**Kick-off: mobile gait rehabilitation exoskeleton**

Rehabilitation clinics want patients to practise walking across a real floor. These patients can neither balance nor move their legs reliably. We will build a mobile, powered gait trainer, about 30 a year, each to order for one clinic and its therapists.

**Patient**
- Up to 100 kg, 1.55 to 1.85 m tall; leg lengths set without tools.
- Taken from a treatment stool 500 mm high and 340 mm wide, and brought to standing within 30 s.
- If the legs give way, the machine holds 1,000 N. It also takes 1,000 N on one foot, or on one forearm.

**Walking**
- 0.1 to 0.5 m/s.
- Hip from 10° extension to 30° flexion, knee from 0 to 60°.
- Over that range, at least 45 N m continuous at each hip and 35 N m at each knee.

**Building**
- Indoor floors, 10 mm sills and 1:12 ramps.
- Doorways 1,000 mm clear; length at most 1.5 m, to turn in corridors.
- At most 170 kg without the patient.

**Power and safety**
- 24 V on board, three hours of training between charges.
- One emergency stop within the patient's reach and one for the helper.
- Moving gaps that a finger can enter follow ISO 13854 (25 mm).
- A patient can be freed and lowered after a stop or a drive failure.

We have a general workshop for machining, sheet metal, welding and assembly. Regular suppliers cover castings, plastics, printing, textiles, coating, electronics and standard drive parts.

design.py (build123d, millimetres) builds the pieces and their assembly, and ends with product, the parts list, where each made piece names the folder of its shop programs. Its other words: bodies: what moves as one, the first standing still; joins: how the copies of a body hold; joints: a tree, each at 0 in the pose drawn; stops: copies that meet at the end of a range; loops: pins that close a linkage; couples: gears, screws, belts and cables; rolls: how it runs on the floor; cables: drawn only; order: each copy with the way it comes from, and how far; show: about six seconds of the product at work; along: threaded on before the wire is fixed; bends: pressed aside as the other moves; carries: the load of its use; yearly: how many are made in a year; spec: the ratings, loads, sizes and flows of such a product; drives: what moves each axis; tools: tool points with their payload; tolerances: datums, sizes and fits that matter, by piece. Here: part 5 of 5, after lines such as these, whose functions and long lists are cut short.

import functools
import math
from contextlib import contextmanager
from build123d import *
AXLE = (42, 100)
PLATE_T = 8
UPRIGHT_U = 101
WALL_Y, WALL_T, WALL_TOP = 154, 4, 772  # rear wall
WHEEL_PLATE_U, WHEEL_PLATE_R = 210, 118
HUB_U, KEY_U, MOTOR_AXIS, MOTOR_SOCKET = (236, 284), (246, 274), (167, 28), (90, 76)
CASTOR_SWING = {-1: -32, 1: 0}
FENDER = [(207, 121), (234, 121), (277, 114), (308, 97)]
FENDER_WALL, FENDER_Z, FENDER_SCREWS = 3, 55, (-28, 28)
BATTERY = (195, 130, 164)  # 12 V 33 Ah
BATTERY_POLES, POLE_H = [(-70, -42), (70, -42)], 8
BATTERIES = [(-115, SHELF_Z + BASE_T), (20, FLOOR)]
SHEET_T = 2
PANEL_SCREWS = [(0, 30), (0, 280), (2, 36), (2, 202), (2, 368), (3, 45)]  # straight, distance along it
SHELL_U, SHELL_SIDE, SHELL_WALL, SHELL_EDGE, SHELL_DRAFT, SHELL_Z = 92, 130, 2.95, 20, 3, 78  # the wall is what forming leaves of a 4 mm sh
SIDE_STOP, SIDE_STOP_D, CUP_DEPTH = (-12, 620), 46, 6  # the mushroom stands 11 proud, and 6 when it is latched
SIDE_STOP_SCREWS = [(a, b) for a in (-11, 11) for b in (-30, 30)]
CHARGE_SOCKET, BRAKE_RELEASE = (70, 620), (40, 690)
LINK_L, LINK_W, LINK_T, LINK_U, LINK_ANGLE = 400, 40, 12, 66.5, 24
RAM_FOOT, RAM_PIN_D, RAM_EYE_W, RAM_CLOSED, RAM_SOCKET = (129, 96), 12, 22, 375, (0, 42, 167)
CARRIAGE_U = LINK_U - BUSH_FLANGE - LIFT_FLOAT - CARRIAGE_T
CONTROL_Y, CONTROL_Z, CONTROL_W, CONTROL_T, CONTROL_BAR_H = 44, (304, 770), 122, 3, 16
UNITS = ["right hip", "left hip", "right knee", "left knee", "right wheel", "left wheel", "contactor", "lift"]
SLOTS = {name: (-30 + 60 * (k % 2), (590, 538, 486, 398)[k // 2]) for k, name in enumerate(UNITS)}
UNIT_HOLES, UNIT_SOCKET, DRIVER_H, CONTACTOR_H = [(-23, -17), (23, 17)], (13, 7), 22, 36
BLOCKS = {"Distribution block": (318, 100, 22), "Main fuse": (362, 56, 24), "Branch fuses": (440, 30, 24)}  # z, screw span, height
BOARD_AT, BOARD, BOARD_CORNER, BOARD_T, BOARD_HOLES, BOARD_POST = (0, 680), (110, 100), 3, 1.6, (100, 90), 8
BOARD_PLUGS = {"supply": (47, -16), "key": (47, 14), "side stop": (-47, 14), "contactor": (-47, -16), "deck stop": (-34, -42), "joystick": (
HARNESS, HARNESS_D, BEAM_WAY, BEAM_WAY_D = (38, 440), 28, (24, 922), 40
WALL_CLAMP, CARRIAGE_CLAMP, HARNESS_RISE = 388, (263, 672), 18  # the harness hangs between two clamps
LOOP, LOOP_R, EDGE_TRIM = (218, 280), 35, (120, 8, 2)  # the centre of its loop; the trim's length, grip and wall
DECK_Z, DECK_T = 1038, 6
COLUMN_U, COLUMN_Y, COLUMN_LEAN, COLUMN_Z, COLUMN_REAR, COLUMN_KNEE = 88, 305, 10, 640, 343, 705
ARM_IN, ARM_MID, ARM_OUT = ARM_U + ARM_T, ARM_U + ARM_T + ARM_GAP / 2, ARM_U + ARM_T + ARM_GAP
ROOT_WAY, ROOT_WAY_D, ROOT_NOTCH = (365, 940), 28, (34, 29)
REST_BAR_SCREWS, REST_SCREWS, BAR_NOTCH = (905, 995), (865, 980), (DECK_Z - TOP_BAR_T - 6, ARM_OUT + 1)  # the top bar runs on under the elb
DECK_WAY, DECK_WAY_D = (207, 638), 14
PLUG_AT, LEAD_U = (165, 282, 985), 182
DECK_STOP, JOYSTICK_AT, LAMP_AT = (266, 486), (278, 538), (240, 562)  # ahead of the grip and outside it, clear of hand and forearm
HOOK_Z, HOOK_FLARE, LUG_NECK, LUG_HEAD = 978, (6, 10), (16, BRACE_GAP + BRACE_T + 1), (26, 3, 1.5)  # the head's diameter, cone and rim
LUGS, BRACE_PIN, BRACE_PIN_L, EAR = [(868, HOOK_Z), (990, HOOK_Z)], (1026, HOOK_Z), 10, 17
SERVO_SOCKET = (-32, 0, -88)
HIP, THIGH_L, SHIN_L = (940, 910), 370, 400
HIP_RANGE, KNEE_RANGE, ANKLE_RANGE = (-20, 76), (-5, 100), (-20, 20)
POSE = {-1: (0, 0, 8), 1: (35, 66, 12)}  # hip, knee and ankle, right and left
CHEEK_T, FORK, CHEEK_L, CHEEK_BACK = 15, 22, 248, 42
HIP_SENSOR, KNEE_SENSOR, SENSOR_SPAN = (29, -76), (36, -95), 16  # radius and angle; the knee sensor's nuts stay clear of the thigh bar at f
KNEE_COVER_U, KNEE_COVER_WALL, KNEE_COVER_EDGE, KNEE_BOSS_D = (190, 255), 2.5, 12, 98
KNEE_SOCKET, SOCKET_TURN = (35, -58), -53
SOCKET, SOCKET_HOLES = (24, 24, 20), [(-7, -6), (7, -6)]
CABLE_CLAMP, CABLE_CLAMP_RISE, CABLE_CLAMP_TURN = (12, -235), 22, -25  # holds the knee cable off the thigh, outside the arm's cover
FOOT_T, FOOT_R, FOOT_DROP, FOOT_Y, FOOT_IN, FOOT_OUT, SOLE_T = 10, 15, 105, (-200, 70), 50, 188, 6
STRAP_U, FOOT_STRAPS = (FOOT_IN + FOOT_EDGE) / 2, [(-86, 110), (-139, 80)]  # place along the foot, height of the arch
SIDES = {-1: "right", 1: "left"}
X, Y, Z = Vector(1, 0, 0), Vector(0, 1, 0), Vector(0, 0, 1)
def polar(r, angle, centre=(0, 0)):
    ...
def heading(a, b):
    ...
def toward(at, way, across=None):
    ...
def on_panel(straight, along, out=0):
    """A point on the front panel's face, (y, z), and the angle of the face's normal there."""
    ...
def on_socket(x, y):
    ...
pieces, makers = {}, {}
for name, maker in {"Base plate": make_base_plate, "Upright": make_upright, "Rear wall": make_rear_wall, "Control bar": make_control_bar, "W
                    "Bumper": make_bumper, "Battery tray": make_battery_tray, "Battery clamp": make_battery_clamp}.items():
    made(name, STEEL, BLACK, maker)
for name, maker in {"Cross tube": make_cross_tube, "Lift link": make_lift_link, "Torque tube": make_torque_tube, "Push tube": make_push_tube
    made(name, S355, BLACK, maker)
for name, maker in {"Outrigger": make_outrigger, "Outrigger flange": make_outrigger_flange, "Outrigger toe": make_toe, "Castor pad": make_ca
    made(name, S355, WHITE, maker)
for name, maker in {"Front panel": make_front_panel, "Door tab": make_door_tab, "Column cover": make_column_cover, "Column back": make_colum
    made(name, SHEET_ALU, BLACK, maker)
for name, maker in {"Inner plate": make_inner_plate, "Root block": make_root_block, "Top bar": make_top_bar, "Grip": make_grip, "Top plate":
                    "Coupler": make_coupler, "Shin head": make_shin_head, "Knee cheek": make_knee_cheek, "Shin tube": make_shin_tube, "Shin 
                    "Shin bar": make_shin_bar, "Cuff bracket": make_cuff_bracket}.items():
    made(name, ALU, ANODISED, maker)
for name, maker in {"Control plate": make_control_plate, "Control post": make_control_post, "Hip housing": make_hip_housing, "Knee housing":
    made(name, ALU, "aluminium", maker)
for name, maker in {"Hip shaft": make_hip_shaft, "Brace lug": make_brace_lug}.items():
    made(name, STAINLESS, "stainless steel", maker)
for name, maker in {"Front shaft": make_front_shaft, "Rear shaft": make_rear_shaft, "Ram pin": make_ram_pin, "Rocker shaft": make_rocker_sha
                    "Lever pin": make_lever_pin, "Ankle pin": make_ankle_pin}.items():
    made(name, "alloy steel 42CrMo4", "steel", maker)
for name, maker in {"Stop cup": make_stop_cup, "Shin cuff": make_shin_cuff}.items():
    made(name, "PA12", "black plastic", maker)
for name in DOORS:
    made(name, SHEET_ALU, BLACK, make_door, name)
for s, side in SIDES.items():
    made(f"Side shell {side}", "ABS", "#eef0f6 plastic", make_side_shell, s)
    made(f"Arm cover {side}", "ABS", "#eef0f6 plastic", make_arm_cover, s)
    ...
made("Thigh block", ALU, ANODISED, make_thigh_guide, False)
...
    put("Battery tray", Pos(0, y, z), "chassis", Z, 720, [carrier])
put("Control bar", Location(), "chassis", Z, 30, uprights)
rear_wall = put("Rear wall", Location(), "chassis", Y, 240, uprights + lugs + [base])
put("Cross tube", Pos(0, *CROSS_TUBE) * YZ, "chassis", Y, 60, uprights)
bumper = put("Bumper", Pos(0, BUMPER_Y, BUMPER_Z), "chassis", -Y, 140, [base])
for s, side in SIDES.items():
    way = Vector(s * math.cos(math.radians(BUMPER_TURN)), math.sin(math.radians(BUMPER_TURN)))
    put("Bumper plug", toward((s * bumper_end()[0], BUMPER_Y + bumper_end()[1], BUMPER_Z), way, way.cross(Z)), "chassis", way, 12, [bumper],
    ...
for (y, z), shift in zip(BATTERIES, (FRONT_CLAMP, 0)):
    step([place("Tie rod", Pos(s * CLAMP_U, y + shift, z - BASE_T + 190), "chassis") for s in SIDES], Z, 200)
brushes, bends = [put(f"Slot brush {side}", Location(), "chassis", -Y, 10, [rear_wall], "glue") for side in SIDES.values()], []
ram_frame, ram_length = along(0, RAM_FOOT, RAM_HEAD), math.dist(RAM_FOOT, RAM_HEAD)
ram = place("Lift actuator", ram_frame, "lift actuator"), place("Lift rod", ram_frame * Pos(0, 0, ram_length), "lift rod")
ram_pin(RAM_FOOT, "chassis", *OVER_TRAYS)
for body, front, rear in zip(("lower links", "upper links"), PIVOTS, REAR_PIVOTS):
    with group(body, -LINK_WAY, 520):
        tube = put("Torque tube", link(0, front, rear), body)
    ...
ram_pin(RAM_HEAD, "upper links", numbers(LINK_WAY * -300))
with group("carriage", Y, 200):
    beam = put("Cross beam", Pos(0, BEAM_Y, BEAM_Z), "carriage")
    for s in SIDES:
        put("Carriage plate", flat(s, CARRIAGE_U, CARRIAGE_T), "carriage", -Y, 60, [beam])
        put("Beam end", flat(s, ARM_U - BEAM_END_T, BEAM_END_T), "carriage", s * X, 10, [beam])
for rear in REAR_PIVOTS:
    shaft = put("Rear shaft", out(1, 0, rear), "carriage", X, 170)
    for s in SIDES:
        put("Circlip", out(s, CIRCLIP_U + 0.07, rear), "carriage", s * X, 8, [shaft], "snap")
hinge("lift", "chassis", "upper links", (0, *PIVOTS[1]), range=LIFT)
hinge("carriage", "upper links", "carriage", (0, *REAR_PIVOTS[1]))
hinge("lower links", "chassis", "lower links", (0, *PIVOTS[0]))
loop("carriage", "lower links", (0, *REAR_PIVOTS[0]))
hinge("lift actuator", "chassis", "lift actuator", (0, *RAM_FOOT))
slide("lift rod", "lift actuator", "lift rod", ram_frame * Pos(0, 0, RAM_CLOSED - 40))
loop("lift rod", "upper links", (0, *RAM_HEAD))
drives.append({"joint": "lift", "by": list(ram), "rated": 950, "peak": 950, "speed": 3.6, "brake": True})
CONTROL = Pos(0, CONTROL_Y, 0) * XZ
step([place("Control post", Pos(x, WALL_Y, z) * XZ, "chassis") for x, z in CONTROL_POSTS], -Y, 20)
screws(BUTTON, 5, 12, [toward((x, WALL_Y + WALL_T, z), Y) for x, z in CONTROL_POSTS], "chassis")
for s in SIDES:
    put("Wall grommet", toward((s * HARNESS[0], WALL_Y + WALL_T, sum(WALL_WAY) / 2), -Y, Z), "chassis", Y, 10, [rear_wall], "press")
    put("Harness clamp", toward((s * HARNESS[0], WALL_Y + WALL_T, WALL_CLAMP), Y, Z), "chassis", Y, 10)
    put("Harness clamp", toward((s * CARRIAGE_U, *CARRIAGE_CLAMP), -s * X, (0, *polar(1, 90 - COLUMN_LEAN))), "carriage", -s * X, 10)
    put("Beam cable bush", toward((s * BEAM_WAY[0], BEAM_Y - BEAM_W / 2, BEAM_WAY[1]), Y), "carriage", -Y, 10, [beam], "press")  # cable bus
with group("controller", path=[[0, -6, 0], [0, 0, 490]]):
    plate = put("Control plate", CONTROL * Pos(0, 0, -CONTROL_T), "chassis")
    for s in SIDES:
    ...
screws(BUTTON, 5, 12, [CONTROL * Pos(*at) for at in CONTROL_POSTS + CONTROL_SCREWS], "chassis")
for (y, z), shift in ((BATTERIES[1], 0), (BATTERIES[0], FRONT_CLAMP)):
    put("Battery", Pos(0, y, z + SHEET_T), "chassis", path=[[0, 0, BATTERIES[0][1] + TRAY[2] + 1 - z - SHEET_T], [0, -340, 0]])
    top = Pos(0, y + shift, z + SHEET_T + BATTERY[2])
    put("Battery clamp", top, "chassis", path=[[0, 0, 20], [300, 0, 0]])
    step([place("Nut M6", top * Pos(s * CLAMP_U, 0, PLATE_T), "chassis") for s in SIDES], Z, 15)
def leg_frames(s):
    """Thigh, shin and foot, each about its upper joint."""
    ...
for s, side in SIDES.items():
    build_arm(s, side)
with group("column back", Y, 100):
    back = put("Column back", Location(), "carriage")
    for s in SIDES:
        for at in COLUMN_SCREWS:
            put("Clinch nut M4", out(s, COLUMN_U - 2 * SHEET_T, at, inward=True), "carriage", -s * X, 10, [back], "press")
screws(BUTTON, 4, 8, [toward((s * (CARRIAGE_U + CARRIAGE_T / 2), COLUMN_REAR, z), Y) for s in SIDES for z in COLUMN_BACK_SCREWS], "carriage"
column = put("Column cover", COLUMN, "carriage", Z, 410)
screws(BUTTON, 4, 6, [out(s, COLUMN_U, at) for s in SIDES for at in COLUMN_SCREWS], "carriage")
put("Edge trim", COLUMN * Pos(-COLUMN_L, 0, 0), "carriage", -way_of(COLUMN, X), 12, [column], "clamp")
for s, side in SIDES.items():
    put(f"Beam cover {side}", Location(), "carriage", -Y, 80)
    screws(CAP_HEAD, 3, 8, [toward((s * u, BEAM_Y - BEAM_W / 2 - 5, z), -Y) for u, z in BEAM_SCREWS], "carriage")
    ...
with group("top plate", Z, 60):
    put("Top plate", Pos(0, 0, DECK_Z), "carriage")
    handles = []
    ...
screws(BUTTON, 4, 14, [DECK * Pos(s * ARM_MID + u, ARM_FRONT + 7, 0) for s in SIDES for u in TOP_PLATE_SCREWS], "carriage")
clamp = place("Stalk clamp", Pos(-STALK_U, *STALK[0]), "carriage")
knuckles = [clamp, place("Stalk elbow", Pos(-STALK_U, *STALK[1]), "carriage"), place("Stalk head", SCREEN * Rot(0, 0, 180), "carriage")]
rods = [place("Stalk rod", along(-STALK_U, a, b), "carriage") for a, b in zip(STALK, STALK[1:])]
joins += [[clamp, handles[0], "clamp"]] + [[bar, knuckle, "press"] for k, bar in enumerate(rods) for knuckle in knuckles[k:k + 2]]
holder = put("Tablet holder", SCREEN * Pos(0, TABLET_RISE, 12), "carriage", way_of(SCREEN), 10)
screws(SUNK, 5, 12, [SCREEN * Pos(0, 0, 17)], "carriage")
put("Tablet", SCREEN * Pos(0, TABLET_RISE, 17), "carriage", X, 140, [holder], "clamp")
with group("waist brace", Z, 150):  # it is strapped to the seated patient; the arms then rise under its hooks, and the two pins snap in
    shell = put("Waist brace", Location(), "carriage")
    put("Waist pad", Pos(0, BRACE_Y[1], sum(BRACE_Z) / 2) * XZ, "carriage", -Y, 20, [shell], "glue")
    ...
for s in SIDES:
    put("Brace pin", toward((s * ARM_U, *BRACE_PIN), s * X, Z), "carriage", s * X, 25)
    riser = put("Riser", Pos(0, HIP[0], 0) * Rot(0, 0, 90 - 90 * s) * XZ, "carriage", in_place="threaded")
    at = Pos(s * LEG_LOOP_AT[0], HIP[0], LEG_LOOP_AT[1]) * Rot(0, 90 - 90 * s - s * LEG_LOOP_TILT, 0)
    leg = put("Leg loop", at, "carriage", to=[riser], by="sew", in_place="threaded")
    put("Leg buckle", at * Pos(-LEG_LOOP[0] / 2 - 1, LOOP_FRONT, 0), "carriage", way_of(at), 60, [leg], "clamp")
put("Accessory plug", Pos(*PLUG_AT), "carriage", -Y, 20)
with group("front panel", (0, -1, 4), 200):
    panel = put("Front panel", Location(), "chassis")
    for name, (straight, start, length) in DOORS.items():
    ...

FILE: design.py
for s, side in SIDES.items():
    with group(f"{side} shell", path=[[s * 19.5, 0, 0], [0, 0, 20], [s * 160, 0, 0]]):
        put(f"Side shell {side}", YZ, "chassis")
        if s < 0:
            cup = out(s, SHELL_SIDE - SHELL_WALL, SIDE_STOP)
            put("Stop cup", cup, "chassis", -s * X, 50)
            screws(TAPPING, 2.9, 9.5, [cup * Pos(*at, SHELL_WALL) for at in SIDE_STOP_SCREWS], "chassis")
            operator("Side stop", cup * Pos(0, 0, 3 - CUP_DEPTH), "chassis", 3)
        else:
            for name, at in (("Main switch", SIDE_STOP), ("Charging socket", CHARGE_SOCKET), ("Brake release", BRAKE_RELEASE)):
                operator(name, out(s, SHELL_SIDE, at), "chassis", SHELL_WALL)
    seats = [on_panel(straight, at, SHELL_WALL + 0.45) for straight, at in PANEL_SCREWS]
    screws(BUTTON, 4, 12, [toward((s * (UPRIGHT_U + PLATE_T / 2), *at), (0, *polar(1, normal))) for at, normal in seats], "chassis")
    put("Fender", out(s, 0, AXLE), "chassis", s * X, 120)
    screws(BUTTON, 4, 10, [toward((s * (WHEEL_PLATE_U + PLATE_T / 2), *polar(FENDER[0][1], 90 + a, AXLE)), (0, *polar(1, 90 + a))) for a in FENDER_SCREWS], "chassis")

# ================================================================ wiring
# 24 V battery rail: two 12 V 33 Ah batteries in series, 16 mm2, through the 60 A main fuse. The charging socket (10 A) joins it behind the fuse, through a 15 A branch fuse.
# 24 V drive rail, 60 A: from the main fuse through the contactor to the distribution block, and by seven twin leads of 2.5 mm2 (30 A peak) to the drivers.
# 24 V control rail, 2 A: from the main fuse through a 3 A branch fuse to the control board, its own fuse and the key switch. 5 V, 0.5 A: from the board's converter.
# Hips: driver to servo by a hybrid cable (three phases 1.5 mm2, brake, encoder); the joint's angle sensor by its own lead to the same driver.
# Knees: driver to knee socket by a hybrid cable; from there a power and brake lead and an encoder lead to the servo, and a lead to the angle sensor.
# Wheels and lift: driver to motor by one cable each (motor 2.5 mm2, brake, encoder or potentiometer and end switches). Each driver switches its motor's brake, and reads its thermistor.
# Each stop button has two channels, and each channel holds one force-guided relay on the board. Either alone stops the robot, and all brakes close:
# K1 feeds the contactor, which closes once a resistor has charged the drivers, and whose mirror contact is read back; K2 feeds the drivers' safe-torque-off inputs.
# Precharge and rail sense, 0.5 A: from the board by a lead of its own to the distribution block's 1 A fuse. The contactor's lead holds only its coil and mirror contact.
# A bus cable links the board and the seven drivers: CAN, safe torque off, and 24 V for their logic, which keeps their positions through a stop. A TVS array at its plug guards both CAN lines.
# Brake release, 24 V 3 A: from the main fuse through a 5 A branch fuse and a button, by a line of its own to the four leg drivers; the wheels stay braked. While it is held, the leg brakes open with the key off or a stop pressed, and the leg loops carry the patient.
# The switches of the two brace pins lie in series on one input of the board. Until both pins are out, legs and wheels don't move, and the lift only creeps, to dock the brace.
# The joystick, the signal lamp, the helper's remote and the charging socket's inhibit pole end on the board, where no two plugs are alike. The robot travels only while the joystick's dead-man trigger is held.
# The tablet is wireless. There is no fan.
cables = []
BEND = 3.5  # diameters


def lay(body, corners, d, frame=Location()):
    """Straight runs between corners, joined by arcs: body, point and direction."""
    corners = [(frame * Pos(*c)).position for c in corners]
    ways = [(b - a).normalized() for a, b in zip(corners, corners[1:])]
    run = [(corners[0], ways[0])]
    for corner, a, b in zip(corners[1:], ways, ways[1:]):
        half = math.radians(a.get_angle(b)) / 2
        reach = BEND * d * math.tan(half)
        run += [(corner - a * reach, a), (corner + (b - a).normalized() * BEND * d * (1 / math.cos(half) - 1), (a + b).normalized()), (corner + b * reach, b)]
    run.append((corners[-1], ways[-1]))
    return [(body, p, w) for k, (p, w) in enumerate(run) if k == 0 or (p - run[k - 1][0]).length > 0.5]


def via(body, at, way, frame=Location()):
    return [(body, Vector(point(frame, *at)), way_of(frame, way).normalized())]


def beside(run, offset):
    """A run beside another, in the same bundle; offset holds at the last point."""
    moved, last = [], run[-1][2]
    for body, p, way in run[::-1]:
        offset -= (last + way) * (offset.dot(way) / (1 + last.dot(way)))
        moved.insert(0, (body, p + offset, way))
        last = way
    return moved


def cable(d, run, colour="black"):
    cables.append({"d": d, "finish": f"{colour} rubber", "through": [[body, numbers(p), numbers(way)] for body, p, way in run]})


LOWER, MIDDLE, UPPER = -1, 0, 1


def socket_of(name, row=UPPER, x=0):
    """Drivers have their supply and CAN below, their brake release in the middle, and their motor above."""
    height = CONTACTOR_H if name == "contactor" else DRIVER_H
    return point(CONTROL, SLOTS[name][0] + x, SLOTS[name][1] + UNIT_SOCKET[0] * row, height + UNIT_SOCKET[1])

def board_plug(name):
    return point(CONTROL * Pos(*BOARD_AT), *BOARD_PLUGS[name], BOARD_POST + BOARD_T)


def terminal(name, x, z=0):
    return point(CONTROL, x, BLOCKS[name][0] + z, BLOCKS[name][2])


def fuse_terminal(s, z=0):
    return terminal("Main fuse", 14 * s, z)


def bus_terminal(x, z=0):
    return terminal("Distribution block", x, z)


def forward(at, y):
    return at[0], y, at[2]


def jumper(a, b, d, y):
    """From one terminal on the controller to another, by way of the plane y in front of them."""
    return lay("chassis", [a, forward(a, y), forward(b, y), b], d)


def pole(battery, k, z=None):
    y, floor = BATTERIES[battery]
    return BATTERY_POLES[k][0], y + BATTERY_POLES[k][1], z or floor + SHEET_T + BATTERY[2] + POLE_H


cable(8, lay("chassis", [pole(0, 1), pole(0, 1, 318), pole(1, 0, 318), pole(1, 0)], 8), "red")
cable(8, lay("chassis", [pole(0, 0), pole(0, 0, 330), forward(bus_terminal(-38), -30), bus_terminal(-38)], 8))
cable(8, lay("chassis", [pole(1, 1), pole(1, 1, 290), forward(fuse_terminal(1), pole(1, 1)[1]), fuse_terminal(1)], 8), "red")
cable(8, jumper(fuse_terminal(-1), socket_of("contactor", LOWER), 8, -30), "red")
cable(8, jumper(socket_of("contactor"), bus_terminal(38), 8, -38), "red")
cable(4, jumper(fuse_terminal(-1, -7), terminal("Branch fuses", 0, -6), 4, 2), "red")
cable(3, jumper(terminal("Branch fuses", -5, 5), board_plug("supply"), 3, 4), "red")
cable(3, jumper(bus_terminal(-38, 7), board_plug("supply"), 3, -4))
cable(4, jumper(board_plug("contactor"), socket_of("contactor", MIDDLE), 4, -16))
cable(3, jumper(board_plug("contactor"), bus_terminal(38, 7), 3, -12), "orange")
DRIVERS = [name for name in UNITS if name != "contactor"]
LEG_DRIVERS = ["left hip", "right hip", "right knee", "left knee"]
for k, name in enumerate(DRIVERS):
    cable(6, jumper(bus_terminal(9 * k - 27), socket_of(name, LOWER), 6, -23 + 5 * (k // 2)), "red")
cable(4, jumper(board_plug("bus"), socket_of(DRIVERS[0], LOWER, -10), 4, -2), "violet")
for a, b in zip(DRIVERS, DRIVERS[1:]):
    cable(4, jumper(socket_of(a, LOWER, 10), socket_of(b, LOWER, -10), 4, -2), "violet")
at = board_plug("key")
cable(4, lay("chassis", [at, forward(at, 12), (92, 12, at[2]), (92, *SIDE_STOP), (SHELL_SIDE - 22, *SIDE_STOP)], 4))
at = board_plug("side stop")
cable(4, lay("chassis", [at, forward(at, 12), (-86, 12, at[2]), (-86, *SIDE_STOP), (SHELL_WALL + CUP_DEPTH + 19 - SHELL_SIDE, *SIDE_STOP)], 4))
for y, end, colour in ((CHARGE_SOCKET[0] - 3, terminal("Branch fuses", 5, 5), "red"), (CHARGE_SOCKET[0] + 3, bus_terminal(-38, -7), "black")):
    cable(4, lay("chassis", [(SHELL_SIDE - 22, y, CHARGE_SOCKET[1]), (90, y, CHARGE_SOCKET[1]), (90, y, 280), (90, -2, 280), (end[0], -2, 280), forward(end, -2), end], 4), colour)
for y, end in ((BRAKE_RELEASE[0] - 3, terminal("Branch fuses", 0, 5)), (BRAKE_RELEASE[0] + 3, socket_of(LEG_DRIVERS[0], MIDDLE, 4))):
    cable(3, lay("chassis", [(SHELL_SIDE - 22, y, BRAKE_RELEASE[1]), (86, y, BRAKE_RELEASE[1]), (86, 1, BRAKE_RELEASE[1]), (20, 1, BRAKE_RELEASE[1]), forward(end, 1), end], 3), "red")
for a, b in zip(LEG_DRIVERS, LEG_DRIVERS[1:]):
    cable(3, jumper(socket_of(a, MIDDLE, -4), socket_of(b, MIDDLE, 4), 3, 1), "red")
at, z = board_plug("charging"), CHARGE_SOCKET[1] + 6
cable(3, lay("chassis", [at, forward(at, 12), (84, 12, at[2]), (84, CHARGE_SOCKET[0], z), (SHELL_SIDE - 22, CHARGE_SOCKET[0], z)], 3))
at = socket_of("lift")
cable(6, lay("chassis", [at, forward(at, -26), (at[0], -26, 290), (RAM_SOCKET[1], 95, 290)], 6) + via("lift actuator", RAM_SOCKET, -Z, ram_frame))

# the knee cable hangs in a loop of 440 at the hip and another at the knee, enough for the longest thigh: points on each, with their directions
HIP_LOOP = {-1: [((-246, 658, 850), (0, -0.25, -1))], 1: [((349, 648, 767), (0.75, 0.65, 0.1)), ((328, -71, -207), (-0.9, 0.3, 0.35))]}
KNEE_LOOP = {-1: ((-231, 132, -136), (0.66, -0.7, -0.3)), 1: ((279, 156, -199), (-0.8, -0.35, -0.5))}
for s, side in SIDES.items():
    (T, S, F), thigh, shin = leg_frames(s), f"{side} thigh", f"{side} shin"
    at, u, z = socket_of(f"{side} wheel", UPPER, 8 * s), s * MOTOR_AXIS[0], AXLE[1] + MOTOR_SOCKET[1]
    cable(8, lay("chassis", [at, forward(at, -16), (s * 52, -16, 296), (u, -16, 296), (u, 60, z), (u, AXLE[0] + MOTOR_SOCKET[0], z)], 8))
    # the harness turns down through the rear wall and lies on it, 30 ahead of the lowered column. It hangs in a loop under the column's edge, rises in the column, and runs through the cross beam into the arm.
    u, y = s * HARNESS[0], WALL_Y + WALL_T + HARNESS_RISE
    harness = lay("chassis", [(u, CONTROL_Y - 20, HARNESS[1]), (u, y, HARNESS[1]), (u, y, WALL_CLAMP - 10)], 11.5)
    for angle in range(180, 361, 30):
        harness += via("lift rod", (u, *polar(LOOP_R, angle, LOOP)), (0, *polar(1, angle + 90)))
    harness += via("carriage", (u, CARRIAGE_CLAMP[0] - 2, CARRIAGE_CLAMP[1] - 65), (0, -0.12, 1))
    held = [(s * (CARRIAGE_U - HARNESS_RISE), *polar(along, 90 - COLUMN_LEAN, CARRIAGE_CLAMP)) for along in (-10, 60)]
    harness += lay("carriage", held + [(s * 19, 320, 894), (s * 19, *ROOT_WAY), (s * 228, *ROOT_WAY), (s * 228, 405.5, ROOT_WAY[1])], 11.5)

    def up_the_column(source, d, y, u, z):
        run = beside(harness, Vector(s * u, 0, z))
        return jumper(source, tuple(run[0][1]), d, y) + run[1:]

    hip_servo, knee_servo = places["Servo"][s + 1:s + 3]
    cable(8, up_the_column(socket_of(f"{side} hip", UPPER, -6 * s), 8, -16, -3.5, 3.5) + via(f"{side} hip drive", SERVO_SOCKET, Z, hip_servo))
    # the knee cable leaves the arm ahead of the thigh's end; from its clamp on the thigh it loops to the knee cover's underside
    run = up_the_column(socket_of(f"{side} knee", UPPER, 6 * s), 10, -22, 6, 0) + lay("carriage", [(s * 243, 460, 948), (s * 243, 678, 948), (s * 243, 678, 908)], 10)
    for (body, frame), on_loop in zip((("carriage", Location()), (thigh, T)), HIP_LOOP[s]):
        run += via(body, *on_loop, frame)
    for along in (-10, 10):
        run += via(thigh, (s * (ARM_MID + FORK / 2 + CHEEK_T + CABLE_CLAMP_RISE), *polar(along, CABLE_CLAMP_TURN, CABLE_CLAMP)), (0, *polar(1, CABLE_CLAMP_TURN)), T)
    run += via(shin, *KNEE_LOOP[s], S)
    for along in (34, SOCKET[0] / 2 + 6):
        run += via(shin, (s * (KNEE_COVER_U[0] + SOCKET[2] / 2), *on_socket(along, 0)), (0, *polar(-1, SOCKET_TURN)), S)
    cable(10, run)
    u = s * (KNEE_COVER_U[0] + 3)
    for d, k in ((5, 0), (4, 1)):
        start = on_socket(3 - 6 * k, -SOCKET[1] / 2)
        run = lay(shin, [(u, *start), (u, *polar(7, SOCKET_TURN - 90, start)), (u, -88 + 5 * k, -72 + 5 * k), (u, -92 + 6 * k, 72 + 6 * k), (s * 216, -156, 72 + 6 * k), (s * 219, -156, 52)], d, S)
        cable(d, run + lay(f"{side} knee drive", [(SERVO_SOCKET[0], 3 - 6 * k, z) for z in (SERVO_SOCKET[2] - 15, SERVO_SOCKET[2])], d, knee_servo))
    end = polar(12, KNEE_SENSOR[1] + 90, polar(*KNEE_SENSOR))
    u = s * (KNEE_COVER_U[0] + 2)
    cable(3, lay(shin, [(u, *on_socket(-SOCKET[0] / 2, 5)), (u, *on_socket(-24, 5)), (u, *end)], 3, S))
    u, end = s * (ARM_MID - FORK / 2 + 2), polar(12, HIP_SENSOR[1] + 90, polar(*HIP_SENSOR))
    run = up_the_column(socket_of(f"{side} hip", UPPER, 8 * s), 3, 0, -9, 3)
    run += lay("carriage", [(s * 201, 460, 953), (s * 201, 622, 953), (s * 201, 622, 1018), (s * 201, 850, 1018), (u, 890, 960), (u, 940, 960)], 3)
    cable(3, run + via(thigh, (u, 50, 5), -Z, T) + via(thigh, (u, *end), (0, *polar(-1, HIP_SENSOR[1] + 90)), T))
    u, z = s * (ARM_IN + 3), BAR_NOTCH[0] + 3
    corners = [(u, 460, 948), (u, 627, 948), (u, 627, z), (u, BRACE_PIN[0] - 20, z), (u, BRACE_PIN[0], BRACE_PIN[1] + 22), (u, BRACE_PIN[0], BRACE_PIN[1] + 7)]
    cable(3, up_the_column(board_plug("brace"), 3, 6, 0.5, -8.5) + lay("carriage", corners, 3))
    top = DECK_Z + DECK_T + 17
    for k, name in enumerate(("deck stop", "joystick") if s < 0 else ("lamp", "remote")):
        u, y = s * (DECK_WAY[0] - 1), DECK_WAY[1] - 3 + 6 * k
        corners = [(s * (206 + 5 * k), 460, 944), (u, y, 944), (u, y, top)]
        if name == "remote":
            z = DECK_Z + DECK_T + 3
            corners += [(218, 600, top), (214, 520, z), (LEAD_U, 430, z), (LEAD_U, 360, z), (*PLUG_AT[:2], z + 4), PLUG_AT]
        else:
            barrel = {"deck stop": DECK_STOP, "joystick": JOYSTICK_AT, "lamp": LAMP_AT}[name]
            end = polar(11, heading(barrel, (s * u, y)), barrel)
            corners.append((s * end[0], end[1], top))
        cable(4, up_the_column(board_plug(name), 4, -3 - 5 * k, -8 + 4 * k, -3 - 3 * k) + lay("carriage", corners, 4))


def posture(right, left, roll, seconds):
    """Hip and knee angles from the upright stand. The feet stay as level as the ankles allow, and the lift keeps the lower sole just off the floor."""
    move, legs = {"roll": roll, "right rear swivel": -CASTOR_SWING[-1]}, []
    for (s, side), (hip, knee) in zip(SIDES.items(), (right, left)):
        ankle = min(max(knee - hip, ANKLE_RANGE[0]), ANKLE_RANGE[1])
        move.update({f"{side} hip": hip - POSE[s][0], f"{side} knee": knee - POSE[s][1], f"{side} ankle": POSE[s][2] - ankle})
        legs.append(THIGH_L * math.cos(math.radians(hip)) + SHIN_L * math.cos(math.radians(hip - knee)) + FOOT_DROP + SOLE_T + 5 - FOOT_Y[0] * math.sin(math.radians(knee - hip - ankle)))
    move["lift"] = round(math.degrees(math.asin((max(legs) - HIP[1]) / LINK_L + math.sin(math.radians(LINK_ANGLE)))) - LINK_ANGLE, 1)
    return {"move": move, "seconds": seconds}


STANCE, SWING = [(17, 8), (14, 15), (1, 12), (-9, 8)], [(-9, 8), (8, 45), (30, 60), (17, 8)]
STEP = list(zip(STANCE, SWING))
SIT = [(0, 0), (12, 18), (26, 38), (40, 56), (56, 76), (68, 92), (76, 100)]
show = [posture(*STEP[0], 100, 0.6)] + [posture(*legs[::way], 100 + 115 * (3 * n + k), 0.35) for n, way in enumerate((1, -1)) for k, legs in enumerate(STEP[1:], 1)]
show += [posture((9, 6), (12, 30), 845, 0.2)]
show += [posture(legs, legs, round(900 - THIGH_L * math.sin(math.radians(legs[0])) - SHIN_L * math.sin(math.radians(legs[0] - legs[1]))), 0.25) for legs in SIT + SIT[-2::-1]]

if __name__ == "__main__":
    assembly = Compound(children=[
        *[at * makers["Base plate"]() for at in places["Base plate"]],  # Base plate
        *[at * makers["Upright"]() for at in places["Upright"]],  # Upright
        *[at * makers["Shelf"]() for at in places["Shelf"]],  # Shelf
        *[at * makers["Cross rib"]() for at in places["Cross rib"]],  # Cross rib
        *[at * makers["Wheel plate"]() for at in places["Wheel plate"]],  # Wheel plate
        *[at * makers["Ram lug"]() for at in places["Ram lug"]],  # Ram lug
        *[at * makers["Battery tray"]() for at in places["Battery tray"]],  # Battery tray
        *[at * makers["Control bar"]() for at in places["Control bar"]],  # Control bar
        *[at * makers["Rear wall"]() for at in places["Rear wall"]],  # Rear wall
        *[at * makers["Cross tube"]() for at in places["Cross tube"]],  # Cross tube
        *[at * makers["Bumper"]() for at in places["Bumper"]],  # Bumper
        *[at * makers["Bumper plug"]() for at in places["Bumper plug"]],  # Bumper plug
        *[at * makers["Castor stem front"]() for at in places["Castor stem front"]],  # Castor stem front
        *[at * makers["Castor fork front"]() for at in places["Castor fork front"]],  # Castor fork front
        *[at * makers["Castor wheel front"]() for at in places["Castor wheel front"]],  # Castor wheel front
        *[at * makers["Nut M12"]() for at in places["Nut M12"]],  # Nut M12
        *[at * makers["Gearmotor right"]() for at in places["Gearmotor right"]],  # Gearmotor right
        *[at * makers["Wheel shaft"]() for at in places["Wheel shaft"]],  # Wheel shaft
        *[at * makers["Cap screw M8x20"]() for at in places["Cap screw M8x20"]],  # Cap screw M8x20
        *[at * makers["Wheel key"]() for at in places["Wheel key"]],  # Wheel key
        *[at * makers["Tyre"]() for at in places["Tyre"]],  # Tyre
        *[at * makers["Hub"]() for at in places["Hub"]],  # Hub
        *[at * makers["Washer M12"]() for at in places["Washer M12"]],  # Washer M12
        *[at * makers["Outrigger flange"]() for at in places["Outrigger flange"]],  # Outrigger flange
        *[at * makers["Outrigger"]() for at in places["Outrigger"]],  # Outrigger
        *[at * makers["Outrigger toe"]() for at in places["Outrigger toe"]],  # Outrigger toe
        *[at * makers["Castor pad"]() for at in places["Castor pad"]],  # Castor pad
        *[at * makers["Lock washer M10"]() for at in places["Lock washer M10"]],  # Lock washer M10
        *[at * makers["Cap screw M10x20"]() for at in places["Cap screw M10x20"]],  # Cap screw M10x20
        *[at * makers["Castor stem rear"]() for at in places["Castor stem rear"]],  # Castor stem rear
        *[at * makers["Castor fork rear"]() for at in places["Castor fork rear"]],  # Castor fork rear
        *[at * makers["Castor wheel rear"]() for at in places["Castor wheel rear"]],  # Castor wheel rear
        *[at * makers["Lock pedal"]() for at in places["Lock pedal"]],  # Lock pedal
        *[at * makers["Brake pedal"]() for at in places["Brake pedal"]],  # Brake pedal
        *[at * makers["Gearmotor left"]() for at in places["Gearmotor left"]],  # Gearmotor left
        *[at * makers["Tie rod"]() for at in places["Tie rod"]],  # Tie rod

        *[at * makers["Slot brush right"]() for at in places["Slot brush right"]],  # Slot brush right
        *[at * makers["Slot brush left"]() for at in places["Slot brush left"]],  # Slot brush left
        *[at * makers["Lift actuator"]() for at in places["Lift actuator"]],  # Lift actuator
        *[at * makers["Lift rod"]() for at in places["Lift rod"]],  # Lift rod
        *[at * makers["Ram pin"]() for at in places["Ram pin"]],  # Ram pin
        *[at * makers["Clip"]() for at in places["Clip"]],  # Clip
        *[at * makers["Torque tube"]() for at in places["Torque tube"]],  # Torque tube
        *[at * makers["Lift link"]() for at in places["Lift link"]],  # Lift link
        *[at * makers["Lift bush"]() for at in places["Lift bush"]],  # Lift bush
        *[at * makers["Lift spacer"]() for at in places["Lift spacer"]],  # Lift spacer
        *[at * makers["Front shaft"]() for at in places["Front shaft"]],  # Front shaft
        *[at * makers["Shaft washer"]() for at in places["Shaft washer"]],  # Shaft washer
        *[at * makers["Button screw M8x16"]() for at in places["Button screw M8x16"]],  # Button screw M8x16
        *[at * makers["Push tube"]() for at in places["Push tube"]],  # Push tube
        *[at * makers["Push lug"]() for at in places["Push lug"]],  # Push lug
        *[at * makers["Cross beam"]() for at in places["Cross beam"]],  # Cross beam
        *[at * makers["Carriage plate"]() for at in places["Carriage plate"]],  # Carriage plate
        *[at * makers["Beam end"]() for at in places["Beam end"]],  # Beam end
        *[at * makers["Rear shaft"]() for at in places["Rear shaft"]],  # Rear shaft
        *[at * makers["Circlip"]() for at in places["Circlip"]],  # Circlip
        *[at * makers["Control post"]() for at in places["Control post"]],  # Control post
        *[at * makers["Button screw M5x12"]() for at in places["Button screw M5x12"]],  # Button screw M5x12
        *[at * makers["Wall grommet"]() for at in places["Wall grommet"]],  # Wall grommet
        *[at * makers["Harness clamp"]() for at in places["Harness clamp"]],  # Harness clamp
        *[at * makers["Beam cable bush"]() for at in places["Beam cable bush"]],  # Beam cable bush
        *[at * makers["Control plate"]() for at in places["Control plate"]],  # Control plate
        *[at * makers["Cable bush"]() for at in places["Cable bush"]],  # Cable bush
        *[at * makers["Servo driver"]() for at in places["Servo driver"]],  # Servo driver
        *[at * makers["Contactor"]() for at in places["Contactor"]],  # Contactor
        *[at * makers["Distribution block"]() for at in places["Distribution block"]],  # Distribution block
        *[at * makers["Main fuse"]() for at in places["Main fuse"]],  # Main fuse
        *[at * makers["Branch fuses"]() for at in places["Branch fuses"]],  # Branch fuses
        *[at * makers["Cap screw M3x6"]() for at in places["Cap screw M3x6"]],  # Cap screw M3x6
        *[at * makers["Board standoff"]() for at in places["Board standoff"]],  # Board standoff
        *[at * makers["Control board"]() for at in places["Control board"]],  # Control board
        *[at * makers["Battery"]() for at in places["Battery"]],  # Battery
        *[at * makers["Battery clamp"]() for at in places["Battery clamp"]],  # Battery clamp
        *[at * makers["Nut M6"]() for at in places["Nut M6"]],  # Nut M6
        *[at * makers["Hip shaft"]() for at in places["Hip shaft"]],  # Hip shaft
        *[at * makers["Hip magnet ring"]() for at in places["Hip magnet ring"]],  # Hip magnet ring
        *[at * makers["Thigh cheek right"]() for at in places["Thigh cheek right"]],  # Thigh cheek right
        *[at * makers["Bearing inner ring"]() for at in places["Bearing inner ring"]],  # Bearing inner ring
        *[at * makers["Bearing outer ring"]() for at in places["Bearing outer ring"]],  # Bearing outer ring
        *[at * makers["Thigh cheek left"]() for at in places["Thigh cheek left"]],  # Thigh cheek left
        *[at * makers["Angle sensor"]() for at in places["Angle sensor"]],  # Angle sensor
        *[at * makers["Button screw M3x8"]() for at in places["Button screw M3x8"]],  # Button screw M3x8
        *[at * makers["Thigh block"]() for at in places["Thigh block"]],  # Thigh block
        *[at * makers["Dowel 6x50"]() for at in places["Dowel 6x50"]],  # Dowel 6x50
        *[at * makers["Thigh lock"]() for at in places["Thigh lock"]],  # Thigh lock
        *[at * makers["Countersunk screw M5x25"]() for at in places["Countersunk screw M5x25"]],  # Countersunk screw M5x25
        *[at * makers["Coupler"]() for at in places["Coupler"]],  # Coupler
        *[at * makers["Link bush"]() for at in places["Link bush"]],  # Link bush
        *[at * makers["Link pin 50"]() for at in places["Link pin 50"]],  # Link pin 50
        *[at * makers["Rocker"]() for at in places["Rocker"]],  # Rocker
        *[at * makers["Rocker bush"]() for at in places["Rocker bush"]],  # Rocker bush
        *[at * makers["Link pin 20"]() for at in places["Link pin 20"]],  # Link pin 20
        *[at * makers["Hip housing"]() for at in places["Hip housing"]],  # Hip housing
        *[at * makers["Trunnion bush"]() for at in places["Trunnion bush"]],  # Trunnion bush
        *[at * makers["Hip ball screw"]() for at in places["Hip ball screw"]],  # Hip ball screw
        *[at * makers["Thrust inner ring"]() for at in places["Thrust inner ring"]],  # Thrust inner ring
        *[at * makers["Thrust outer ring"]() for at in places["Thrust outer ring"]],  # Thrust outer ring
        *[at * makers["Locknut"]() for at in places["Locknut"]],  # Locknut
        *[at * makers["Bearing cap"]() for at in places["Bearing cap"]],  # Bearing cap
        *[at * makers["Cap screw M4x12"]() for at in places["Cap screw M4x12"]],  # Cap screw M4x12
        *[at * makers["Coupling"]() for at in places["Coupling"]],  # Coupling
        *[at * makers["Servo"]() for at in places["Servo"]],  # Servo
        *[at * makers["Servo rotor"]() for at in places["Servo rotor"]],  # Servo rotor
        *[at * makers["Hip ball nut"]() for at in places["Hip ball nut"]],  # Hip ball nut
        *[at * makers["Push rod"]() for at in places["Push rod"]],  # Push rod
        *[at * makers["Rocker shaft"]() for at in places["Rocker shaft"]],  # Rocker shaft
        *[at * makers["Rocker spacer"]() for at in places["Rocker spacer"]],  # Rocker spacer
        *[at * makers["Inner plate"]() for at in places["Inner plate"]],  # Inner plate
        *[at * makers["Trunnion pin"]() for at in places["Trunnion pin"]],  # Trunnion pin
        *[at * makers["Countersunk screw M4x8"]() for at in places["Countersunk screw M4x8"]],  # Countersunk screw M4x8
        *[at * makers["Arm cable bush"]() for at in places["Arm cable bush"]],  # Arm cable bush
        *[at * makers["Root block"]() for at in places["Root block"]],  # Root block
        *[at * makers["Dowel 6x28"]() for at in places["Dowel 6x28"]],  # Dowel 6x28
        *[at * makers["Top bar"]() for at in places["Top bar"]],  # Top bar
        *[at * makers["Button screw M4x14"]() for at in places["Button screw M4x14"]],  # Button screw M4x14
        *[at * makers["Brace lug"]() for at in places["Brace lug"]],  # Brace lug
        *[at * makers["Shaft end washer"]() for at in places["Shaft end washer"]],  # Shaft end washer
        *[at * makers["Countersunk screw M5x12"]() for at in places["Countersunk screw M5x12"]],  # Countersunk screw M5x12
        *[at * makers["Countersunk screw M5x16"]() for at in places["Countersunk screw M5x16"]],  # Countersunk screw M5x16
        *[at * makers["Countersunk screw M8x70"]() for at in places["Countersunk screw M8x70"]],  # Countersunk screw M8x70
        *[at * makers["Outer plate right"]() for at in places["Outer plate right"]],  # Outer plate right
        *[at * makers["Countersunk screw M8x75"]() for at in places["Countersunk screw M8x75"]],  # Countersunk screw M8x75
        *[at * makers["Countersunk screw M4x14"]() for at in places["Countersunk screw M4x14"]],  # Countersunk screw M4x14
        *[at * makers["Shin head"]() for at in places["Shin head"]],  # Shin head
        *[at * makers["Knee inner ring"]() for at in places["Knee inner ring"]],  # Knee inner ring
        *[at * makers["Knee outer ring"]() for at in places["Knee outer ring"]],  # Knee outer ring
        *[at * makers["Bore circlip"]() for at in places["Bore circlip"]],  # Bore circlip
        *[at * makers["Shin tube"]() for at in places["Shin tube"]],  # Shin tube
        *[at * makers["Knee housing"]() for at in places["Knee housing"]],  # Knee housing
        *[at * makers["Knee ball screw"]() for at in places["Knee ball screw"]],  # Knee ball screw
        *[at * makers["Cap screw M4x20"]() for at in places["Cap screw M4x20"]],  # Cap screw M4x20
        *[at * makers["Flange nut"]() for at in places["Flange nut"]],  # Flange nut
        *[at * makers["Pulley"]() for at in places["Pulley"]],  # Pulley
        *[at * makers["Belt"]() for at in places["Belt"]],  # Belt
        *[at * makers["Motor pulley"]() for at in places["Motor pulley"]],  # Motor pulley
        *[at * makers["Set screw M4x5"]() for at in places["Set screw M4x5"]],  # Set screw M4x5
        *[at * makers["Nut block"]() for at in places["Nut block"]],  # Nut block
        *[at * makers["Knee ball nut"]() for at in places["Knee ball nut"]],  # Knee ball nut
        *[at * makers["Knee cheek"]() for at in places["Knee cheek"]],  # Knee cheek
        *[at * makers["Button screw M6x20"]() for at in places["Button screw M6x20"]],  # Button screw M6x20
        *[at * makers["Knee shaft"]() for at in places["Knee shaft"]],  # Knee shaft
        *[at * makers["Knee magnet ring"]() for at in places["Knee magnet ring"]],  # Knee magnet ring
        *[at * makers["Inner lever"]() for at in places["Inner lever"]],  # Inner lever
        *[at * makers["Lever pin"]() for at in places["Lever pin"]],  # Lever pin
        *[at * makers["Dowel 6x24"]() for at in places["Dowel 6x24"]],  # Dowel 6x24
        *[at * makers["Knee collar"]() for at in places["Knee collar"]],  # Knee collar
        *[at * makers["Outer lever"]() for at in places["Outer lever"]],  # Outer lever
        *[at * makers["Lever washer"]() for at in places["Lever washer"]],  # Lever washer
        *[at * makers["Button screw M6x12"]() for at in places["Button screw M6x12"]],  # Button screw M6x12
        *[at * makers["Back spacer"]() for at in places["Back spacer"]],  # Back spacer
        *[at * makers["Knee back"]() for at in places["Knee back"]],  # Knee back
        *[at * makers["Clinch nut"]() for at in places["Clinch nut"]],  # Clinch nut
        *[at * makers["Knee socket"]() for at in places["Knee socket"]],  # Knee socket
        *[at * makers["Button screw M4x12"]() for at in places["Button screw M4x12"]],  # Button screw M4x12
        *[at * makers["Thigh bar right"]() for at in places["Thigh bar right"]],  # Thigh bar right
        *[at * makers["Lock washer M6"]() for at in places["Lock washer M6"]],  # Lock washer M6
        *[at * makers["Button screw M6x30"]() for at in places["Button screw M6x30"]],  # Button screw M6x30
        *[at * makers["Knee cover right"]() for at in places["Knee cover right"]],  # Knee cover right
        *[at * makers["Cap screw M3x12"]() for at in places["Cap screw M3x12"]],  # Cap screw M3x12
        *[at * makers["Shin bar"]() for at in places["Shin bar"]],  # Shin bar
        *[at * makers["Ankle bush"]() for at in places["Ankle bush"]],  # Ankle bush
        *[at * makers["Ankle stop"]() for at in places["Ankle stop"]],  # Ankle stop
        *[at * makers["Foot plate right"]() for at in places["Foot plate right"]],  # Foot plate right
        *[at * makers["Ankle pin"]() for at in places["Ankle pin"]],  # Ankle pin
        *[at * makers["Countersunk screw M6x20"]() for at in places["Countersunk screw M6x20"]],  # Countersunk screw M6x20
        *[at * makers["Instep strap"]() for at in places["Instep strap"]],  # Instep strap
        *[at * makers["Toe strap"]() for at in places["Toe strap"]],  # Toe strap
        *[at * makers["Sole"]() for at in places["Sole"]],  # Sole
        *[at * makers["Toe sole"]() for at in places["Toe sole"]],  # Toe sole
        *[at * makers["Ankle strut"]() for at in places["Ankle strut"]],  # Ankle strut
        *[at * makers["Ankle strut rod"]() for at in places["Ankle strut rod"]],  # Ankle strut rod
        *[at * makers["Shoulder screw"]() for at in places["Shoulder screw"]],  # Shoulder screw
        *[at * makers["Shin lock"]() for at in places["Shin lock"]],  # Shin lock
        *[at * makers["Cuff bracket"]() for at in places["Cuff bracket"]],  # Cuff bracket
        *[at * makers["Cuff rod"]() for at in places["Cuff rod"]],  # Cuff rod
        *[at * makers["Shin cuff"]() for at in places["Shin cuff"]],  # Shin cuff
        *[at * makers["Insert"]() for at in places["Insert"]],  # Insert
        *[at * makers["Thumb screw"]() for at in places["Thumb screw"]],  # Thumb screw
        *[at * makers["Shin pad"]() for at in places["Shin pad"]],  # Shin pad
        *[at * makers["Shin strap"]() for at in places["Shin strap"]],  # Shin strap
        *[at * makers["Lock screw"]() for at in places["Lock screw"]],  # Lock screw
        *[at * makers["Index plunger"]() for at in places["Index plunger"]],  # Index plunger
        *[at * makers["Knob insert"]() for at in places["Knob insert"]],  # Knob insert
        *[at * makers["Star knob"]() for at in places["Star knob"]],  # Star knob
        *[at * makers["Thigh cuff right"]() for at in places["Thigh cuff right"]],  # Thigh cuff right
        *[at * makers["Thigh pad"]() for at in places["Thigh pad"]],  # Thigh pad
        *[at * makers["Thigh strap"]() for at in places["Thigh strap"]],  # Thigh strap
        *[at * makers["Strap buckle"]() for at in places["Strap buckle"]],  # Strap buckle
        *[at * makers["Set screw M6x20"]() for at in places["Set screw M6x20"]],  # Set screw M6x20
        *[at * makers["Cable clamp"]() for at in places["Cable clamp"]],  # Cable clamp
        *[at * makers["Cover spacer"]() for at in places["Cover spacer"]],  # Cover spacer
        *[at * makers["Arm cover right"]() for at in places["Arm cover right"]],  # Arm cover right
        *[at * makers["Arm end"]() for at in places["Arm end"]],  # Arm end
        *[at * makers["Button screw M3x6"]() for at in places["Button screw M3x6"]],  # Button screw M3x6
        *[at * makers["Outer plate left"]() for at in places["Outer plate left"]],  # Outer plate left
        *[at * makers["Thigh bar left"]() for at in places["Thigh bar left"]],  # Thigh bar left
        *[at * makers["Knee cover left"]() for at in places["Knee cover left"]],  # Knee cover left
        *[at * makers["Foot plate left"]() for at in places["Foot plate left"]],  # Foot plate left
        *[at * makers["Thigh cuff left"]() for at in places["Thigh cuff left"]],  # Thigh cuff left
        *[at * makers["Arm cover left"]() for at in places["Arm cover left"]],  # Arm cover left
        *[at * makers["Column back"]() for at in places["Column back"]],  # Column back
        *[at * makers["Clinch nut M4"]() for at in places["Clinch nut M4"]],  # Clinch nut M4
        *[at * makers["Button screw M4x8"]() for at in places["Button screw M4x8"]],  # Button screw M4x8
        *[at * makers["Column cover"]() for at in places["Column cover"]],  # Column cover
        *[at * makers["Button screw M4x6"]() for at in places["Button screw M4x6"]],  # Button screw M4x6
        *[at * makers["Edge trim"]() for at in places["Edge trim"]],  # Edge trim
        *[at * makers["Beam cover right"]() for at in places["Beam cover right"]],  # Beam cover right
        *[at * makers["Cap screw M3x8"]() for at in places["Cap screw M3x8"]],  # Cap screw M3x8
        *[at * makers["Deck plate right"]() for at in places["Deck plate right"]],  # Deck plate right
        *[at * makers["Grip"]() for at in places["Grip"]],  # Grip
        *[at * makers["Countersunk screw M8x20"]() for at in places["Countersunk screw M8x20"]],  # Countersunk screw M8x20
        *[at * makers["Button screw M5x16"]() for at in places["Button screw M5x16"]],  # Button screw M5x16
        *[at * makers["Deck cable bush"]() for at in places["Deck cable bush"]],  # Deck cable bush
        *[at * makers["Pod right"]() for at in places["Pod right"]],  # Pod right
        *[at * makers["Deck stop"]() for at in places["Deck stop"]],  # Deck stop
        *[at * makers["Stop mushroom"]() for at in places["Stop mushroom"]],  # Stop mushroom
        *[at * makers["Panel nut"]() for at in places["Panel nut"]],  # Panel nut
        *[at * makers["Joystick"]() for at in places["Joystick"]],  # Joystick
        *[at * makers["Tapping screw 3.5x16"]() for at in places["Tapping screw 3.5x16"]],  # Tapping screw 3.5x16
        *[at * makers["Elbow pad"]() for at in places["Elbow pad"]],  # Elbow pad
        *[at * makers["Beam cover left"]() for at in places["Beam cover left"]],  # Beam cover left
        *[at * makers["Deck plate left"]() for at in places["Deck plate left"]],  # Deck plate left
        *[at * makers["Pod left"]() for at in places["Pod left"]],  # Pod left
        *[at * makers["Signal lamp"]() for at in places["Signal lamp"]],  # Signal lamp
        *[at * makers["Lamp green lens"]() for at in places["Lamp green lens"]],  # Lamp green lens
        *[at * makers["Lamp white lens"]() for at in places["Lamp white lens"]],  # Lamp white lens
        *[at * makers["Top plate"]() for at in places["Top plate"]],  # Top plate
        *[at * makers["Handle"]() for at in places["Handle"]],  # Handle
        *[at * makers["Handle bracket"]() for at in places["Handle bracket"]],  # Handle bracket
        *[at * makers["Countersunk screw M6x30"]() for at in places["Countersunk screw M6x30"]],  # Countersunk screw M6x30
        *[at * makers["Stalk clamp"]() for at in places["Stalk clamp"]],  # Stalk clamp
        *[at * makers["Stalk elbow"]() for at in places["Stalk elbow"]],  # Stalk elbow
        *[at * makers["Stalk head"]() for at in places["Stalk head"]],  # Stalk head
        *[at * makers["Stalk rod"]() for at in places["Stalk rod"]],  # Stalk rod
        *[at * makers["Tablet holder"]() for at in places["Tablet holder"]],  # Tablet holder
        *[at * makers["Tablet"]() for at in places["Tablet"]],  # Tablet
        *[at * makers["Waist brace"]() for at in places["Waist brace"]],  # Waist brace
        *[at * makers["Waist pad"]() for at in places["Waist pad"]],  # Waist pad
        *[at * makers["Side pad"]() for at in places["Side pad"]],  # Side pad
        *[at * makers["Waist belt"]() for at in places["Waist belt"]],  # Waist belt
        *[at * makers["Belt buckle"]() for at in places["Belt buckle"]],  # Belt buckle
        *[at * makers["Brace pin"]() for at in places["Brace pin"]],  # Brace pin
        *[at * makers["Riser"]() for at in places["Riser"]],  # Riser
        *[at * makers["Leg loop"]() for at in places["Leg loop"]],  # Leg loop
        *[at * makers["Leg buckle"]() for at in places["Leg buckle"]],  # Leg buckle
        *[at * makers["Accessory plug"]() for at in places["Accessory plug"]],  # Accessory plug
        *[at * makers["Front panel"]() for at in places["Front panel"]],  # Front panel
        *[at * makers["Door tab"]() for at in places["Door tab"]],  # Door tab
        *[at * makers["Lower door"]() for at in places["Lower door"]],  # Lower door
        *[at * makers["Upper door"]() for at in places["Upper door"]],  # Upper door
        *[at * makers["Cam lock"]() for at in places["Cam lock"]],  # Cam lock
        *[at * makers["Lock nut"]() for at in places["Lock nut"]],  # Lock nut
        *[at * makers["Lock cam"]() for at in places["Lock cam"]],  # Lock cam
        *[at * makers["Side shell right"]() for at in places["Side shell right"]],  # Side shell right
        *[at * makers["Stop cup"]() for at in places["Stop cup"]],  # Stop cup
        *[at * makers["Tapping screw 2.9x9.5"]() for at in places["Tapping screw 2.9x9.5"]],  # Tapping screw 2.9x9.5
        *[at * makers["Side stop"]() for at in places["Side stop"]],  # Side stop
        *[at * makers["Fender"]() for at in places["Fender"]],  # Fender
        *[at * makers["Button screw M4x10"]() for at in places["Button screw M4x10"]],  # Button screw M4x10
        *[at * makers["Side shell left"]() for at in places["Side shell left"]],  # Side shell left
        *[at * makers["Main switch"]() for at in places["Main switch"]],  # Main switch
        *[at * makers["Charging socket"]() for at in places["Charging socket"]],  # Charging socket
        *[at * makers["Brake release"]() for at in places["Brake release"]],  # Brake release
    ])

product = {
    "name": "Mobile gait rehabilitation exoskeleton",
    "yearly": 30,
    "pieces": pieces,
    "bodies": bodies,
    "joins": joins,
    "joints": joints,
    "loops": loops,
    "couples": couples,
    "stops": stops,
    "bends": bends,
    "drives": drives,
    "rolls": {"along": [0, -1, 0], "wheels": wheels},
    "tools": [{"on": "Waist brace-1", "at": [0, HIP[0], HOOK_Z], "payload_kg": 100}],
    "carries": [{"on": ["Elbow pad-1", "Elbow pad-2"], "newtons": 1000}],
    "cables": cables,
    "order": order,
    "show": show,
    # Both dowels of each pair carry torque, so their holes stay round and are reamed through the mating pieces, which are then marked and kept as a set.
    # Knee: lever, shaft and thigh bar, bolted up. Arm root: through the inner plate, first into the root block, then into the beam's end.
    "tolerances": {"together": [["Inner lever", "Knee shaft"], *[[f"Thigh bar {side}", mate] for side in SIDES.values() for mate in ("Knee shaft", "Inner lever")], ["Inner plate", "Root block"], ["Inner plate", "Beam end"]]},
    "spec": {
        "grams": 135000,
        "volts": 24,
        "loads": [{"on": "Waist brace-1", "newtons": 1000, "way": [0, 0, -1], "at": [0, HIP[0], HOOK_Z]},  # a patient in the leg loops, or standing on one foot
                  {"on": "Foot plate right-1", "newtons": 1000, "way": [0, 0, -1], "at": point(leg_frames(-1)[2], -STRAP_U, -15, FOOT_T - FOOT_DROP)}],
    },
}
